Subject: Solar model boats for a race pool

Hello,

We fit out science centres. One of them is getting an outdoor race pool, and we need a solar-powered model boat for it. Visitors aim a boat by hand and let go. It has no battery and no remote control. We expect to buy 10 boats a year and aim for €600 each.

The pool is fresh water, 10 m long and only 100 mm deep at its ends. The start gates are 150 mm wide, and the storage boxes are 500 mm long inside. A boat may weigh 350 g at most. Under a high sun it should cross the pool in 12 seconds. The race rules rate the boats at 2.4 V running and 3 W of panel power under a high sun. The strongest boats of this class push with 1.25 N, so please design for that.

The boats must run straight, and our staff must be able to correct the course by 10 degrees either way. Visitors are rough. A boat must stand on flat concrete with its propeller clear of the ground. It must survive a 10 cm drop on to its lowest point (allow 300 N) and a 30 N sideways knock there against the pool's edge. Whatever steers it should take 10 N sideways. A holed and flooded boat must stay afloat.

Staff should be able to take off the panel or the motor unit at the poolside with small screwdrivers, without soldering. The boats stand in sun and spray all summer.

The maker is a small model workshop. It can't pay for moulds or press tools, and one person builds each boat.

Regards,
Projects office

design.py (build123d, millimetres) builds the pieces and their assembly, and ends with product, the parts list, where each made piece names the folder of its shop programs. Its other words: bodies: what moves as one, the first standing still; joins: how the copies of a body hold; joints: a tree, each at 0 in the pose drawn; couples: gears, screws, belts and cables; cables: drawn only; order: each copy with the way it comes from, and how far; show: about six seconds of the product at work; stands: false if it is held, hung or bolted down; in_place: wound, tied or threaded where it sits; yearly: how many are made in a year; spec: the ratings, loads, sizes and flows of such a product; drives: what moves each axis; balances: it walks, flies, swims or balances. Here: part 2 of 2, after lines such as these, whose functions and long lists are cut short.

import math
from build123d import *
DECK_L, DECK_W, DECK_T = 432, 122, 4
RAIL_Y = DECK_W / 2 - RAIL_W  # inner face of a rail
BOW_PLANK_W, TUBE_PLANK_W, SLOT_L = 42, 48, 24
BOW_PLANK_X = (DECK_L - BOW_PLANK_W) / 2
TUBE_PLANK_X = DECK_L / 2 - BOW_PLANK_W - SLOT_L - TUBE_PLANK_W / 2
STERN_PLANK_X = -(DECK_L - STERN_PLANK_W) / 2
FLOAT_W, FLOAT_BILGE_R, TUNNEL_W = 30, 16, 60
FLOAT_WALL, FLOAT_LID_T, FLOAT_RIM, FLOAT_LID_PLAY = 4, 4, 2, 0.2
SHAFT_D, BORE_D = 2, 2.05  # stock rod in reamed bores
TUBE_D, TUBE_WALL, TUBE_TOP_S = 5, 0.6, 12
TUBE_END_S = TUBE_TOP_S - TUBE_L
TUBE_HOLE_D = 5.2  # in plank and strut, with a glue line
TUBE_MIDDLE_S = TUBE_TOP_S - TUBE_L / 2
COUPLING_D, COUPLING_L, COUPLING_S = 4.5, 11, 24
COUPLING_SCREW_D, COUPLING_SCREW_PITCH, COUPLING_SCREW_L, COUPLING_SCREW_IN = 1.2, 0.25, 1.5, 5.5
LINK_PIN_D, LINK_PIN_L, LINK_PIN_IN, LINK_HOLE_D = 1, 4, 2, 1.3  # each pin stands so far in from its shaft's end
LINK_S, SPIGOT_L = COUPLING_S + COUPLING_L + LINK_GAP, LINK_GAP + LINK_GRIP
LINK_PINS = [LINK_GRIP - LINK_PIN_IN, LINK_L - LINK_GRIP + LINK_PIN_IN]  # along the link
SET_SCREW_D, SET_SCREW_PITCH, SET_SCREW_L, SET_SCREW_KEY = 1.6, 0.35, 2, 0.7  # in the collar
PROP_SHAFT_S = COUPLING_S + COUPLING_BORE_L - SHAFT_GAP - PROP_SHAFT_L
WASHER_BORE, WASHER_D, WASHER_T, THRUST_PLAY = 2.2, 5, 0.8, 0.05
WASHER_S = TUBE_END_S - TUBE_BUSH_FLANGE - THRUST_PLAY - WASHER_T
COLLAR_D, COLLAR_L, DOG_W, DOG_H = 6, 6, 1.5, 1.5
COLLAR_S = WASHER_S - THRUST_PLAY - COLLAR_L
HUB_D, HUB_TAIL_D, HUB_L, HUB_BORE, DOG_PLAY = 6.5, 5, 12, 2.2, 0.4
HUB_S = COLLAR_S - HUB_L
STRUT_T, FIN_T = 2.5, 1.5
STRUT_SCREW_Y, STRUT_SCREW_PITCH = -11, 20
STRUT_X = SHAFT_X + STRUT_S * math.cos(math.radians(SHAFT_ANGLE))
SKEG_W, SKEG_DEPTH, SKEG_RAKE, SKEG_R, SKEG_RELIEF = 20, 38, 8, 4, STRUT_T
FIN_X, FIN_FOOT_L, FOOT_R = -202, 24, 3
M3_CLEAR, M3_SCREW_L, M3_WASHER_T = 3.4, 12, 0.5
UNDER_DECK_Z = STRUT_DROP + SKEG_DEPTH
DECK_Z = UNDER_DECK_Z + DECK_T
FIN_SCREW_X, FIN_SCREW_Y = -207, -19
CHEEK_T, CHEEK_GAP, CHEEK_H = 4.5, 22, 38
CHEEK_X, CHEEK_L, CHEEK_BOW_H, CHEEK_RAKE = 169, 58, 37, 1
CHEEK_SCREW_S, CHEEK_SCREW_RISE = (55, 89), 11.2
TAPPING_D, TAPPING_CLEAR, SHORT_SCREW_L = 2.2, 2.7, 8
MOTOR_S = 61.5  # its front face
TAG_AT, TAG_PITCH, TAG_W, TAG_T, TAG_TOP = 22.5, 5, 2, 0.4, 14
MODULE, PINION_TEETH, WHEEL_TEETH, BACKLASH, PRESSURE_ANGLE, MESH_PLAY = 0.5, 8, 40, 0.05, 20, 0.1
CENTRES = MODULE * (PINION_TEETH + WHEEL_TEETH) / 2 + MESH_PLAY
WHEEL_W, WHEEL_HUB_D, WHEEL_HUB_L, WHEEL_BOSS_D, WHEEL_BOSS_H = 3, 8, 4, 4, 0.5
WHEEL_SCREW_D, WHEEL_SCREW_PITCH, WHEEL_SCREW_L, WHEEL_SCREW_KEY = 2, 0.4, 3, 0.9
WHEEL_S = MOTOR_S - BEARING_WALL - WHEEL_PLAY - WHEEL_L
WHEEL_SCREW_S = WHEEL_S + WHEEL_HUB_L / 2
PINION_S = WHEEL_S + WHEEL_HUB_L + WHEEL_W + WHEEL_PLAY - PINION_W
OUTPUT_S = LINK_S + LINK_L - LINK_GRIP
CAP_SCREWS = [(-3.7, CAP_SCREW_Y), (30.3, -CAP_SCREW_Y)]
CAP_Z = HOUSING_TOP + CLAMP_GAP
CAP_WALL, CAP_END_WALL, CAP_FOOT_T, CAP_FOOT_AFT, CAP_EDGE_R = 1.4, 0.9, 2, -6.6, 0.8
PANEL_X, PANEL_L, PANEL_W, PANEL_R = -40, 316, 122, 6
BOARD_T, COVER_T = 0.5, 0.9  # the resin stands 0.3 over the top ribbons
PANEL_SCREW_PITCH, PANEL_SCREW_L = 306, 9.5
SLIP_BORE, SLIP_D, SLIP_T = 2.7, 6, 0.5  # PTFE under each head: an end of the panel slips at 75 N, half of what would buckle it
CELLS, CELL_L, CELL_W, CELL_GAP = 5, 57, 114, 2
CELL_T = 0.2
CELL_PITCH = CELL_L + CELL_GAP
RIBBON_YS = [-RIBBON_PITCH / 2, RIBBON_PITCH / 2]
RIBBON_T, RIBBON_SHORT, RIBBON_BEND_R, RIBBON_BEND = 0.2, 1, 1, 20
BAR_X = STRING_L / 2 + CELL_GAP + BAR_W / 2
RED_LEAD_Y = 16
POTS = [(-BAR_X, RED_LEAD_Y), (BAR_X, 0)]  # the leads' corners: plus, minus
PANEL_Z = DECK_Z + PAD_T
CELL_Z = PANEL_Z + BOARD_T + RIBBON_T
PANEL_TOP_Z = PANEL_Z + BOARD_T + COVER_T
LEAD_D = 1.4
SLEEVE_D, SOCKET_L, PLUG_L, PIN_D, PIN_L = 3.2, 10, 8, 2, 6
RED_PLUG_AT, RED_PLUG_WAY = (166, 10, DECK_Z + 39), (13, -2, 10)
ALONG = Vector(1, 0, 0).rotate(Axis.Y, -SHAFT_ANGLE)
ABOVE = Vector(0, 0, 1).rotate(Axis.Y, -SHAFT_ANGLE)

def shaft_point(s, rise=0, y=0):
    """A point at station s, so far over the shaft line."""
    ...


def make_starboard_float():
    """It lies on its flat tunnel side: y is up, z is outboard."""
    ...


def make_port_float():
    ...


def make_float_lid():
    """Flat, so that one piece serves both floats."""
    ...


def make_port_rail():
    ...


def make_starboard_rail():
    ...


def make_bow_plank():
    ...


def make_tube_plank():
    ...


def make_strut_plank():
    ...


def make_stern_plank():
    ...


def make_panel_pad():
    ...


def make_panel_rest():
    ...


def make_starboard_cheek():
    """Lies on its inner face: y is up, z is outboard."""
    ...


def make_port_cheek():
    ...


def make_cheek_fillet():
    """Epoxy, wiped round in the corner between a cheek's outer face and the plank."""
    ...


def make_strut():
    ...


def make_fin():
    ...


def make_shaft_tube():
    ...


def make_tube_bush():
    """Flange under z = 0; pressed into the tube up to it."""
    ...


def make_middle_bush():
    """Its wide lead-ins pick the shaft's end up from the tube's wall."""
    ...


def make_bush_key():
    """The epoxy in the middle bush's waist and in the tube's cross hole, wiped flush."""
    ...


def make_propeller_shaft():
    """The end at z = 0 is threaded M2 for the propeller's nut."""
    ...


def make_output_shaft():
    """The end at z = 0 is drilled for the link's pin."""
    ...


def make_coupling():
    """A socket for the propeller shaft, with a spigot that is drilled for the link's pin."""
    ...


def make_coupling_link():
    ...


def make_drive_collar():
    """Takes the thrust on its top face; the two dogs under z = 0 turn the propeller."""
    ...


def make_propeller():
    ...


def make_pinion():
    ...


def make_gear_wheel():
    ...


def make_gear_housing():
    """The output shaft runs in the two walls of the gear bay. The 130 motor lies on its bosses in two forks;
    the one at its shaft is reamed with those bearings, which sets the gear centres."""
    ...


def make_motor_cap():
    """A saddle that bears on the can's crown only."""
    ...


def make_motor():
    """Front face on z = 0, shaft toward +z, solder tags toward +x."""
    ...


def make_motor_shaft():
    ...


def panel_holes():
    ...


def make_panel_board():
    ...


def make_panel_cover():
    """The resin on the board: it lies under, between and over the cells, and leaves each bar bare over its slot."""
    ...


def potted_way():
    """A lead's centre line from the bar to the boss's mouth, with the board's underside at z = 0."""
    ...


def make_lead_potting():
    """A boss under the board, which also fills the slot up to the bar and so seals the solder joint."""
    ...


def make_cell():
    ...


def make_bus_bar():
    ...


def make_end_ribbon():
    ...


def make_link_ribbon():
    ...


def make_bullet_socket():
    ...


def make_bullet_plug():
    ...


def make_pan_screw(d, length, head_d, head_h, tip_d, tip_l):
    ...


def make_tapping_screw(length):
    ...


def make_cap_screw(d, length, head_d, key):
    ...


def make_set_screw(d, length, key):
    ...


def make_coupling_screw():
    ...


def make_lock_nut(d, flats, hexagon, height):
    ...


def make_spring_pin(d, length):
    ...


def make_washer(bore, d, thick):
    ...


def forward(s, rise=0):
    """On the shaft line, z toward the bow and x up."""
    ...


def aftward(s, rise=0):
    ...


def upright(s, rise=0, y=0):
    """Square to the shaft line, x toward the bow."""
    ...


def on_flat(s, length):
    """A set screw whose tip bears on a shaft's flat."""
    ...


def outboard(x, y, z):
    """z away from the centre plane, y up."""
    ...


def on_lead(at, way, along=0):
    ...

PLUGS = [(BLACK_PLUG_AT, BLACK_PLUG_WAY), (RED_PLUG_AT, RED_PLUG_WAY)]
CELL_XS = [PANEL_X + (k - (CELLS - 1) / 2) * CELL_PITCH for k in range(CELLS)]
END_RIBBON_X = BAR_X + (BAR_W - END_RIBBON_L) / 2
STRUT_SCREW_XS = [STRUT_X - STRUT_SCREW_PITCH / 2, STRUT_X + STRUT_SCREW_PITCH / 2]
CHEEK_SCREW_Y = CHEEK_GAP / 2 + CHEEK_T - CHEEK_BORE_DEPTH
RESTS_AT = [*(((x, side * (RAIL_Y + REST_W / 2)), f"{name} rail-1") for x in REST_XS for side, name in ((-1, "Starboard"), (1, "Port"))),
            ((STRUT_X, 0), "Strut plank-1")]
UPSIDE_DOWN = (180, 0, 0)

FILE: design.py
if __name__ == "__main__":
    pad, cell, bus_bar = make_panel_pad(), make_cell(), make_bus_bar()
    link_ribbon, end_ribbon = make_link_ribbon(), make_end_ribbon()
    tube_bush, cheek_fillet = make_tube_bush(), make_cheek_fillet()
    socket, plug = make_bullet_socket(), make_bullet_plug()
    short_screw, panel_screw = make_tapping_screw(SHORT_SCREW_L), make_tapping_screw(PANEL_SCREW_L)
    strut_screw = make_pan_screw(3, M3_SCREW_L, 5.6, 2.4, 2.3, 0.35)
    m3_washer, m3_nut = make_washer(3.2, 7, M3_WASHER_T), make_lock_nut(3, 5.5, 2.4, 4)
    rest, slip_washer = make_panel_rest(), make_washer(SLIP_BORE, SLIP_D, SLIP_T)
    float_lid, potting, link_pin = make_float_lid(), make_lead_potting(), make_spring_pin(LINK_PIN_D, LINK_PIN_L)
    assembly = Compound(children=[
        outboard(0, -TUNNEL_W / 2, UNDER_DECK_Z) * make_starboard_float(),  # Starboard float-1
        outboard(0, TUNNEL_W / 2, UNDER_DECK_Z) * make_port_float(),  # Port float-1
        *[Plane.XZ.location * Location((0, UNDER_DECK_Z, z)) * float_lid for z in (TUNNEL_W / 2, -TUNNEL_W / 2 - FLOAT_LID_T)],  # Float lid
        Location((0, -RAIL_Y, UNDER_DECK_Z)) * make_starboard_rail(),  # Starboard rail-1
        Location((0, RAIL_Y, UNDER_DECK_Z)) * make_port_rail(),  # Port rail-1
        Location((BOW_PLANK_X, 0, UNDER_DECK_Z)) * make_bow_plank(),  # Bow plank-1
        Location((TUBE_PLANK_X, 0, UNDER_DECK_Z)) * make_tube_plank(),  # Tube plank-1
        Location((STRUT_X, 0, UNDER_DECK_Z)) * make_strut_plank(),  # Strut plank-1
        Location((STERN_PLANK_X, 0, UNDER_DECK_Z)) * make_stern_plank(),  # Stern plank-1
        *[Location((PANEL_X + x, y, DECK_Z)) * pad for x, y in panel_holes()],  # Panel pad
        *[Location((*at, DECK_Z), (0, 0, 90)) * rest for at, _ in RESTS_AT],  # Panel rest
        outboard(BOW_PLANK_X, -CHEEK_GAP / 2, DECK_Z) * make_starboard_cheek(),  # Starboard cheek-1
        outboard(BOW_PLANK_X, CHEEK_GAP / 2, DECK_Z) * make_port_cheek(),  # Port cheek-1
        *[Location((BOW_PLANK_X, side * (CHEEK_GAP / 2 + CHEEK_T), DECK_Z), (0, 0, 90 * (1 - side))) * cheek_fillet for side in (-1, 1)],  # Cheek fillet
        Location((STRUT_X, 0, UNDER_DECK_Z)) * make_strut(),  # Strut-1
        *[Location((x, STRUT_SCREW_Y, DECK_Z)) * m3_washer for x in STRUT_SCREW_XS],  # Strut washer
        *[Location((x, STRUT_SCREW_Y, DECK_Z + M3_WASHER_T)) * strut_screw for x in STRUT_SCREW_XS],  # Strut screw
        *[Location((x, STRUT_SCREW_Y, UNDER_DECK_Z - STRUT_T), UPSIDE_DOWN) * m3_nut for x in STRUT_SCREW_XS],  # Strut nut
        Location((FIN_X, 0, UNDER_DECK_Z)) * make_fin(),  # Fin-1
        Location((FIN_SCREW_X, FIN_SCREW_Y, DECK_Z)) * m3_washer,  # Fin washer-1
        Location((FIN_SCREW_X, FIN_SCREW_Y, DECK_Z + M3_WASHER_T)) * make_cap_screw(3, M3_SCREW_L, 5.5, 2.5),  # Fin screw-1
        Location((FIN_SCREW_X, FIN_SCREW_Y, UNDER_DECK_Z - FIN_T), UPSIDE_DOWN) * m3_nut,  # Fin nut-1
        forward(TUBE_END_S) * make_shaft_tube(),  # Shaft tube-1
        forward(TUBE_END_S) * tube_bush,  # Tube bush-1
        aftward(TUBE_TOP_S) * tube_bush,  # Tube bush-2
        forward(TUBE_MIDDLE_S) * make_middle_bush(),  # Middle bush-1
        forward(TUBE_MIDDLE_S) * make_bush_key(),  # Bush key-1
        forward(PROP_SHAFT_S) * make_propeller_shaft(),  # Propeller shaft-1
        forward(WASHER_S) * make_washer(WASHER_BORE, WASHER_D, WASHER_T),  # Thrust washer-1
        forward(COLLAR_S) * make_drive_collar(),  # Drive collar-1
        on_flat(COLLAR_S + COLLAR_L / 2, SET_SCREW_L) * make_set_screw(SET_SCREW_D, SET_SCREW_L, SET_SCREW_KEY),  # Collar set screw-1
        forward(HUB_S) * make_propeller(),  # Propeller-1
        aftward(HUB_S) * make_lock_nut(2, 4, 1.6, 2.2),  # Propeller nut-1
        forward(COUPLING_S) * make_coupling(),  # Coupling-1
        on_flat(COUPLING_S + COUPLING_SCREW_IN, COUPLING_SCREW_L) * make_coupling_screw(),  # Coupling set screw-1
        forward(LINK_S) * make_coupling_link(),  # Coupling link-1
        *[forward(LINK_S + z) * link_pin for z in LINK_PINS],  # Link pin
        upright(MOTOR_S) * make_gear_housing(),  # Gear housing-1
        forward(OUTPUT_S) * make_output_shaft(),  # Output shaft-1
        forward(WHEEL_S) * make_gear_wheel(),  # Gear wheel-1
        on_flat(WHEEL_SCREW_S, WHEEL_SCREW_L) * make_set_screw(WHEEL_SCREW_D, WHEEL_SCREW_L, WHEEL_SCREW_KEY),  # Wheel set screw-1
        aftward(MOTOR_S, CENTRES) * make_motor(),  # Motor-1
        aftward(MOTOR_S, CENTRES) * make_motor_shaft(),  # Motor shaft-1
        forward(PINION_S, CENTRES) * Rotation(0, 0, 180 / PINION_TEETH) * make_pinion(),  # Pinion-1
        upright(MOTOR_S) * make_motor_cap(),  # Motor cap-1
        *[upright(MOTOR_S + x, CAP_Z + CAP_FOOT_T, y) * short_screw for x, y in CAP_SCREWS],  # Cap screw
        *[outboard(*shaft_point(s, CHEEK_SCREW_RISE, side * CHEEK_SCREW_Y)) * short_screw for side in (-1, 1) for s in CHEEK_SCREW_S],  # Cheek screw
        Location((PANEL_X, 0, PANEL_Z)) * make_panel_board(),  # Panel board-1
        *[Location((x, 0, CELL_Z)) * cell for x in CELL_XS],  # Solar cell
        *[Location((x + CELL_PITCH / 2, y, CELL_Z + CELL_T / 2)) * link_ribbon for x in CELL_XS[:-1] for y in RIBBON_YS],  # Link ribbon
        *[Location((PANEL_X + x, y, z)) * end_ribbon for x, z in ((-END_RIBBON_X, CELL_Z - RIBBON_T), (END_RIBBON_X, CELL_Z + CELL_T)) for y in RIBBON_YS],  # End ribbon
        *[Location((PANEL_X + x, 0, CELL_Z)) * bus_bar for x in (-BAR_X, BAR_X)],  # Bus bar
        Location((PANEL_X, 0, PANEL_Z + BOARD_T)) * make_panel_cover(),  # Panel cover-1
        *[Location((PANEL_X + x, y, PANEL_Z)) * potting for x, y in POTS],  # Lead potting
        *[Location((PANEL_X + x, y, PANEL_TOP_Z)) * slip_washer for x, y in panel_holes()],  # Panel washer
        *[Location((PANEL_X + x, y, PANEL_TOP_Z + SLIP_T)) * panel_screw for x, y in panel_holes()],  # Panel screw
        *[on_lead(at, way) * socket for at, way in PLUGS],  # Lead socket
        *[on_lead(at, way, SOCKET_L) * plug for at, way in PLUGS],  # Lead plug
    ])


# ---------------------------------------------------------------- product

def made(name, material, finish):
    return {name: {"folder": name.lower().replace(" ", "_"), "material": material, "finish": finish}}


def put(copies, way, travel):
    return {"put": copies if isinstance(copies, list) else [copies], "from": list(way), "travel": travel}


def numbered(name, count):
    return [f"{name}-{k + 1}" for k in range(count)]


def lead(finish, *points):
    return {"d": LEAD_D, "finish": finish, "through": [["hull", list(Vector(at)), list(Vector(way).normalized())] for at, way in points]}


def potted(x, y):
    """Points along a lead, from its solder joint to the mouth of its boss."""
    way, corner = potted_way(), Vector(PANEL_X + x, y, PANEL_Z)
    return [(corner + way @ t, way % t) for t in (0, 0.45, 0.68, 0.9, 1)]


def plug_end(at, way):
    return Vector(at) + Vector(way).normalized() * (SOCKET_L + PLUG_L), way


def against(at, way):
    return at, -Vector(way)


def motor_tag(side):
    return shaft_point(MOTOR_S + TAG_AT - TAG_W / 2, CENTRES + TAG_TOP - LEAD_D / 2, side * TAG_PITCH / 2), ALONG


UP, DOWN, PORT, STARBOARD = (0, 0, 1), (0, 0, -1), (0, 1, 0), (0, -1, 0)
UNDER_PANEL_Z = PANEL_Z - LEAD_D / 2
MOTOR = "toy racing car motor, brushed DC, size 130, standard winding, 2.4 to 3 V, 1.1 A, 1.1 mN m at 10500 rpm, knurled shaft end"
BULLET = "bullet connector 2 mm, 10 A, in shrink sleeve"
PLANK_NAMES = ["Bow plank-1", "Tube plank-1", "Strut plank-1", "Stern plank-1"]
SKEG_SOLE = [STRUT_X - SKEG_W, (TUBE_HOLE_D + STRUT_T) / 2, 0]
REST_NAMES = numbered("Panel rest", len(RESTS_AT))
SIDES = ["Starboard", "Port"]
LINKS = [(f"Link ribbon-{2 * k + n}", f"Solar cell-{k + 1}", f"Solar cell-{k + 2}") for k in range(CELLS - 1) for n in (1, 2)]

product = {
    "name": "Solar racing catamaran",
    "yearly": 10,
    "pieces": {
        # Floats and lids weigh 78 g, and their foam alone would keep a flooded boat up.
        # It is rigid closed-cell modelling foam of 150 kg/m3, not the soft kind
        **made("Starboard float", "foam", "white plastic"),
        **made("Port float", "foam", "white plastic"),
        **made("Float lid", "foam", "white plastic"),
        **made("Starboard rail", "spruce", "spruce"),
        **made("Port rail", "spruce", "spruce"),
        **made("Bow plank", "spruce", "spruce"),
        **made("Tube plank", "spruce", "spruce"),
        **made("Strut plank", "spruce", "spruce"),
        **made("Stern plank", "spruce", "spruce"),
        **made("Panel pad", "spruce", "spruce"),
        **made("Panel rest", "spruce", "spruce"),
        **made("Starboard cheek", "spruce", "spruce"),
        **made("Port cheek", "spruce", "spruce"),
        **made("Strut", "aluminium 5052-H32", "aluminium"),
        **made("Fin", "aluminium 5052-H32", "aluminium"),
        **made("Shaft tube", "aluminium 6063-T6", "aluminium"),
        **made("Tube bush", "acetal (POM)", "black plastic"),
        **made("Middle bush", "acetal (POM)", "black plastic"),
        **made("Propeller shaft", "brass C360", "brass"),
        **made("Drive collar", "brass C360", "brass"),
        **made("Propeller", "resin", "black plastic"),
        **made("Coupling", "brass C360", "brass"),
        **made("Coupling link", "acetal (POM)", "black plastic"),
        **made("Gear housing", "acetal (POM)", "black plastic"),
        **made("Motor cap", "PA12", "black plastic"),
        **made("Output shaft", "stainless steel 303", "stainless steel"),
        **made("Panel board", "phenolic laminate", "clear"),
        **made("Link ribbon", "copper", "tin"),
        **made("End ribbon", "copper", "tin"),
        **made("Bus bar", "copper", "tin"),
        "Panel cover": {"bought": "epoxy casting resin for solar cells, water-clear, UV-stable", "material": "resin", "grams": 32,
                        "finish": "#8098c8 clear"},
        "Cheek fillet": {"bought": "epoxy resin adhesive", "material": "resin", "finish": "#e4d6c4 plastic", "grams": 0.07},
        "Bush key": {"bought": "epoxy resin adhesive", "material": "resin", "finish": "#e4d6c4 plastic", "grams": 0.01},
        "Lead potting": {"bought": "epoxy potting resin, water-clear", "material": "resin", "finish": "clear", "grams": 0.8},
        "Link pin": {"bought": "coiled spring pin ISO 8750 1 x 4, stainless", "material": "stainless steel 304", "finish": "stainless steel", "grams": 0.02},
        "Pinion": {"bought": "spur gear module 0.5, 8 teeth, 5 wide, to press on a 2 mm shaft", "material": "acetal (POM)", "finish": "white plastic", "grams": 0.06},
        "Gear wheel": {"bought": "spur gear module 0.5, 40 teeth, 3 wide, bore 2, hub tapped M2", "material": "acetal (POM)", "finish": "white plastic", "grams": 1.6,
                       "threads": [{"male": False, "d": WHEEL_SCREW_D, "pitch": WHEEL_SCREW_PITCH,
                                    "from": [WHEEL_HUB_D / 2, 0, WHEEL_HUB_L / 2], "to": [BORE_D / 2, 0, WHEEL_HUB_L / 2]}]},
        "Solar cell": {"bought": "polycrystalline solar cell 114 x 57, 0.47 V at 1.55 A, 1.7 A short circuit", "material": "silicon", "finish": "#040a2c plastic", "grams": 3},  # its glossy nitride coat
        "Motor": {"bought": MOTOR, "material": "steel", "finish": "zinc steel", "grams": 16.2},
        "Motor shaft": {"bought": MOTOR, "material": "steel", "finish": "steel", "grams": 0.8},
        "Lead socket": {"bought": BULLET, "material": "brass", "finish": "#14705f plastic", "grams": 0.25},
        "Lead plug": {"bought": BULLET, "material": "brass", "finish": "#14705f plastic", "grams": 0.25},
        "Thrust washer": {"bought": "ptfe washer M2, 2.2 x 5 x 0.8", "material": "ptfe", "finish": "white plastic", "grams": 0.03},
        "Panel washer": {"bought": "ptfe washer M2.5, 2.7 x 6 x 0.5", "material": "ptfe", "finish": "white plastic", "grams": 0.02},
        "Panel screw": {"bought": "TAPPING 2.2x9.5", "finish": "stainless steel"},
        "Cheek screw": {"bought": "TAPPING 2.2x8", "finish": "stainless steel"},
        "Cap screw": {"bought": "TAPPING 2.2x8", "material": "stainless steel 304", "finish": "blackened steel"},
        "Strut screw": {"bought": "ISO7045 M3x12", "finish": "stainless steel"},
        "Strut washer": {"bought": "ISO7089 M3", "finish": "stainless steel"},
        "Strut nut": {"bought": "ISO10511 M3", "finish": "stainless steel"},
        "Propeller nut": {"bought": "ISO10511 M2", "finish": "stainless steel"},
        "Fin screw": {"bought": "ISO4762 M3x12", "material": "stainless steel 304", "finish": "blackened steel"},
        "Fin washer": {"bought": "ISO7089 M3", "material": "stainless steel 304", "finish": "blackened steel"},
        "Fin nut": {"bought": "ISO10511 M3", "finish": "stainless steel"},
        # The set screws in brass go in with a weak thread-locking compound; the wheel's acetal grips its own.
        "Coupling set screw": {"bought": "slotted set screw M1.2 x 1.5, flat point", "material": "stainless steel 304", "finish": "blackened steel", "grams": 0.01,
                               "threads": [{"male": True, "d": COUPLING_SCREW_D, "pitch": COUPLING_SCREW_PITCH, "from": [0, 0, 0], "to": [0, 0, -COUPLING_SCREW_L]}]},
        "Collar set screw": {"bought": "ISO4026 M1.6x2", "finish": "stainless steel"},
        "Wheel set screw": {"bought": "ISO4026 M2x3", "finish": "stainless steel"},
    },
    "bodies": {
        "hull": ["Starboard float-1", "Port float-1"],
        "shaft line": ["Propeller shaft-1", "Thrust washer-1", "Drive collar-1", "Collar set screw-1", "Propeller-1", "Propeller nut-1",  # the washer is free to slip
                       "Coupling-1", "Coupling set screw-1", "Coupling link-1", *numbered("Link pin", 2), "Output shaft-1", "Gear wheel-1", "Wheel set screw-1"],
        "rotor": ["Motor shaft-1", "Pinion-1"],
    },
    "joins": [
        *[[name, f"{side} {part}-1", "glue"] for name in PLANK_NAMES for side in SIDES for part in ("float", "rail")],  # hull and deck with epoxy, on bare wood
        *[[f"{side} rail-1", f"{side} float-1", "glue"] for side in SIDES],
        *[[name, f"{side} float-1", "glue"] for name, side in zip(numbered("Float lid", 2), SIDES)],  # all round the rebate and on each bulkhead
        *[[f"{side} cheek-1", "Bow plank-1", "glue"] for side in SIDES],
        *[[name, other, "glue"] for name, side in zip(numbered("Cheek fillet", 2), SIDES) for other in (f"{side} cheek-1", "Bow plank-1")],
        *[[name, f"{SIDES[k % 2]} rail-1", "glue"] for k, name in enumerate(numbered("Panel pad", 4))],
        *[[name, under, "glue"] for name, (_, under) in zip(REST_NAMES, RESTS_AT)],
        ["Shaft tube-1", "Tube plank-1", "glue"],
        ["Shaft tube-1", "Strut-1", "glue"],
        *[[name, "Shaft tube-1", "press"] for name in numbered("Tube bush", 2)],
        ["Bush key-1", "Shaft tube-1", "glue"],
        ["Link pin-1", "Coupling-1", "press"],
        ["Link pin-2", "Output shaft-1", "press"],
        ["Pinion-1", "Motor shaft-1", "press"],
        ["Motor cap-1", "Motor-1", "clamp"],
        *[[ribbon, cell, "solder"] for ribbon, *cells in LINKS for cell in cells],  # soft solder
        *[[f"End ribbon-{n}", other, "solder"] for n in (1, 2) for other in ("Solar cell-1", "Bus bar-1")],
        *[[f"End ribbon-{n}", other, "solder"] for n in (3, 4) for other in (f"Solar cell-{CELLS}", "Bus bar-2")],
        *[[name, "Panel cover-1", "glue"] for name in ["Panel board-1", *numbered("Solar cell", CELLS), *numbered("Bus bar", 2)]],  # the resin bonds them all
        *[[f"Lead potting-{n}", other, "glue"] for n in (1, 2) for other in ("Panel board-1", f"Bus bar-{n}")],
    ],
    "joints": [
        {"name": "propeller", "type": "hinge", "on": "hull", "moves": "shaft line", "at": list(shaft_point(0)), "axis": list(ALONG)},
        {"name": "motor rotor", "type": "hinge", "on": "hull", "moves": "rotor", "at": list(shaft_point(MOTOR_S, CENTRES)), "axis": list(ALONG)},
    ],
    "couples": [{"follows": "motor rotor", "drive": "propeller", "ratio": -WHEEL_TEETH / PINION_TEETH, "between": ["Pinion-1", "Gear wheel-1"]}],
    # The motor has 0.68 ohm and gives 1.28 mN m an ampere over its idle 0.22 A; gears and bearings pass 85%.
    # So the shaft gets 4.8 mN m at the motor's rated 1.1 A, and 7.7 mN m at the panel's short-circuit current.
    # Running free under a high sun, the propeller takes 4.2 mN m at 2250 rpm and drives the boat at 1.05 m/s, on 2.4 V and 1.0 A.
    # Held still it pushes 0.9 N on 1.3 A; in half sun the boat still makes 0.9 m/s.
    # With the gearbox 0.3 off its line, the link costs under 0.1 mN m. Pins and flats carry the torque, and a pull astern on the propeller
    # goes through them to the wheel's hub and the housing's aft wall.
    # On its three bushes the shaft first whirls at 8300 rpm, over twice the 3900 rpm that it reaches out of the water.
    "drives": [{"joint": "propeller", "by": ["Motor-1", "Motor shaft-1"], "rated": 0.0047, "peak": 0.0075, "speed": 13500, "brake": False}],
    "balances": True,  # it swims
    "stands": False,  # nothing bolts it down: the water holds it up, and ashore it tips forward on to the skeg and the floats' forefeet
    # One rail: five cells in series, straight to the motor; no driver, brake or sensor. Warm, and under resin that passes 96%,
    # they give 2.1 V and 1.5 A at their best point with the sun overhead, and 1.3 A with the sun 60 degrees high.
    # They give no more than 1.63 A into a short or a stalled motor, so there is no fuse.
    # Minus: bow bus bar, black lead, plug, starboard motor tag.
    # Plus: stern bus bar, red lead under the panel and up through the deck slot, plug, port motor tag.
    # The leads are 0.35 mm2 and the plugs bear 10 A. Pulling either plug stops the boat; with both pulled, panel or gearbox comes off alone.
    # The two bosses of potting take a tug on a plug off the solder joints; tape, which isn't drawn, keeps the red lead from sagging
    "cables": [
        lead("black rubber", *potted(*POTS[1]),
             ((131, 1, DECK_Z + 14), (1, 0, 0.9)), ((146, 1, DECK_Z + 28), (1, 0, 0.9)), against(*plug_end(*PLUGS[0]))),
        lead("black rubber", against(*PLUGS[0]), ((187, -1, DECK_Z + 49), (1, 0, 0.1)), motor_tag(-1)),
        lead("#c8402c rubber", *potted(*POTS[0]), ((-160, RED_LEAD_Y, UNDER_PANEL_Z), (1, 0, 0)), ((50, RED_LEAD_Y, UNDER_PANEL_Z), (1, 0, 0)),
             ((TUBE_PLANK_X - TUBE_PLANK_W / 2 - 5, RED_LEAD_Y, UNDER_DECK_Z - 1), (1, 0, 0)), ((152, RED_LEAD_Y, UNDER_DECK_Z - 1), (1, 0, 0)),
             ((159, 15, DECK_Z + 3), UP), ((158, 13, DECK_Z + 20), UP), (RED_PLUG_AT, RED_PLUG_WAY)),
        lead("#c8402c rubber", plug_end(*PLUGS[1]), ((187, 6, DECK_Z + 51), (1, -0.2, -0.1)), ((197, 3, DECK_Z + 47.5), (1, -0.1, -0.3)), motor_tag(1)),
    ],
    "order": [
        {"group": "starboard hull", "steps": [put("Starboard float-1", UP, 60), put("Float lid-1", PORT, 10)]},
        {"group": "port hull", "steps": [put("Port float-1", UP, 60), put("Float lid-2", STARBOARD, 10)]},
        put(["@starboard hull", "@port hull"], UP, 60),  # a jig holds the floats parallel until the planks are on
        put(PLANK_NAMES, UP, 20),
        put(["Starboard rail-1", "Port rail-1"], UP, 20),
        put([*numbered("Panel pad", 4), *REST_NAMES], UP, 20),
        put("Strut-1", DOWN, 60),
        put(numbered("Strut washer", 2), UP, 10),
        put(numbered("Strut screw", 2), UP, 20),
        put(numbered("Strut nut", 2), DOWN, 15),
        {"group": "bushed tube", "steps": [
            put("Shaft tube-1", UP, 20),
            put("Middle bush-1", -ALONG, 140),  # pushed in with a rod, until its waist shows in the cross hole
            put("Tube bush-1", -ALONG, 15),  # each pressed on the bench, with that end of the tube held in a collet
            put("Tube bush-2", ALONG, 15),
            {"put": ["Bush key-1"], "in_place": "poured"}]},  # a waxed rod keeps the three bushes in line and clean until the tube is glued in
        put("@bushed tube", -ALONG, 280),
        {"group": "output shaft with joint", "steps": [
            put("Output shaft-1", UP, 20),
            put("Coupling link-1", -ALONG, 15),
            put("Link pin-2", ABOVE, 10),
            put("Coupling-1", -ALONG, 15),
            put("Link pin-1", ABOVE, 10)]},
        {"group": "motor with pinion", "steps": [
            put(["Motor-1", "Motor shaft-1"], UP, 20),
            put("Pinion-1", -ALONG, 15)]},
        {"group": "gearbox", "steps": [
            put("Gear housing-1", UP, 20),
            put("Gear wheel-1", -ABOVE, 30),
            put("@output shaft with joint", -ALONG, 30),
            put("Wheel set screw-1", ABOVE, 25),
            put("@motor with pinion", ABOVE, 30),
            put("Motor cap-1", ABOVE, 20),
            put(numbered("Cap screw", 2), ABOVE, 20),
            put("Starboard cheek-1", STARBOARD, 20),
            put(["Cheek screw-1", "Cheek screw-2"], STARBOARD, 20),
            put("Port cheek-1", PORT, 20),
            put(["Cheek screw-3", "Cheek screw-4"], PORT, 20)]},
        put("@gearbox", UP, 50),  # the gearbox holds the cheeks apart and their holes in line while the tenons are glued
        {"put": numbered("Cheek fillet", 2), "in_place": "poured"},
        {"group": "propeller and shaft", "steps": [
            put("Propeller shaft-1", UP, 20),
            put("Thrust washer-1", -ALONG, 30),
            put("Drive collar-1", -ALONG, 30),
            put("Collar set screw-1", ABOVE, 15),
            put("Propeller-1", -ALONG, 25),
            put("Propeller nut-1", -ALONG, 10)]},
        put("@propeller and shaft", -ALONG, 300),
        put("Coupling set screw-1", ABOVE, 15),  # with the thrust washer against its bush, and wheel and link in the middle of their play
        put("Fin-1", DOWN, 60),
        put("Fin washer-1", UP, 10),
        put("Fin screw-1", UP, 20),
        put("Fin nut-1", DOWN, 15),
        {"group": "cell string", "steps": [
            put(["End ribbon-1", "End ribbon-2"], UP, 10),
            put("Bus bar-1", UP, 10),
            *[step for k in range(CELLS - 1) for step in (
                put(f"Solar cell-{k + 1}", UP, 10),
                put([f"Link ribbon-{2 * k + 1}", f"Link ribbon-{2 * k + 2}"], UP, 10))],
            put(f"Solar cell-{CELLS}", UP, 10),
            put(["End ribbon-3", "End ribbon-4"], UP, 10),
            put("Bus bar-2", DOWN, 10)]},
        {"group": "panel", "steps": [
            put("Panel board-1", UP, 20),
            put("@cell string", UP, 20),  # into a first wet coat of the resin
            {"put": ["Panel cover-1"], "in_place": "poured"},  # flat on glass inside a dam of tape, with silicone plugs in the slots and holes
            {"put": numbered("Lead potting", 2), "in_place": "poured"}]},  # face down, in a silicone frame, once the leads are soldered on
        put("@panel", UP, 40),
        put(numbered("Panel washer", 4), UP, 10),
        put(numbered("Panel screw", 4), UP, 20),
        put(["Lead socket-1", "Lead plug-1"], STARBOARD, 40),  # each half is soldered to its lead beforehand and only pushed home here
        put(["Lead socket-2", "Lead plug-2"], UP, 30),
    ],
    "show": [
        {"move": {"propeller": 180}, "seconds": 1.5},
        {"move": {"propeller": 2520}, "seconds": 4.5, "steady": True},
    ],
    "spec": {
        "size": [CHEEK_X + CHEEK_L + DECK_L / 2, DECK_W, None],
        "grams": 300,
        "volts": 2.4,
        "watts": 3,
        "loads": [{"on": "Propeller-1", "newtons": 1.25, "way": list(ALONG), "at": list(shaft_point(HUB_S + HUB_L / 2))},  # the most thrust measured on boats of its class
                  {"joint": "propeller", "newton_metres": 0.0075},
                  {"on": "Fin-1", "newtons": 10, "way": PORT, "at": [FIN_X, 0, UNDER_DECK_Z - 60]},  # a knock of three times the boat's weight
                  {"on": "Strut-1", "newtons": 30, "way": PORT, "at": SKEG_SOLE},  # a knock against the pool's edge
                  {"on": "Strut-1", "newtons": 300, "way": UP, "at": SKEG_SOLE}],  # dropped on the skeg from 10 cm
    },
}
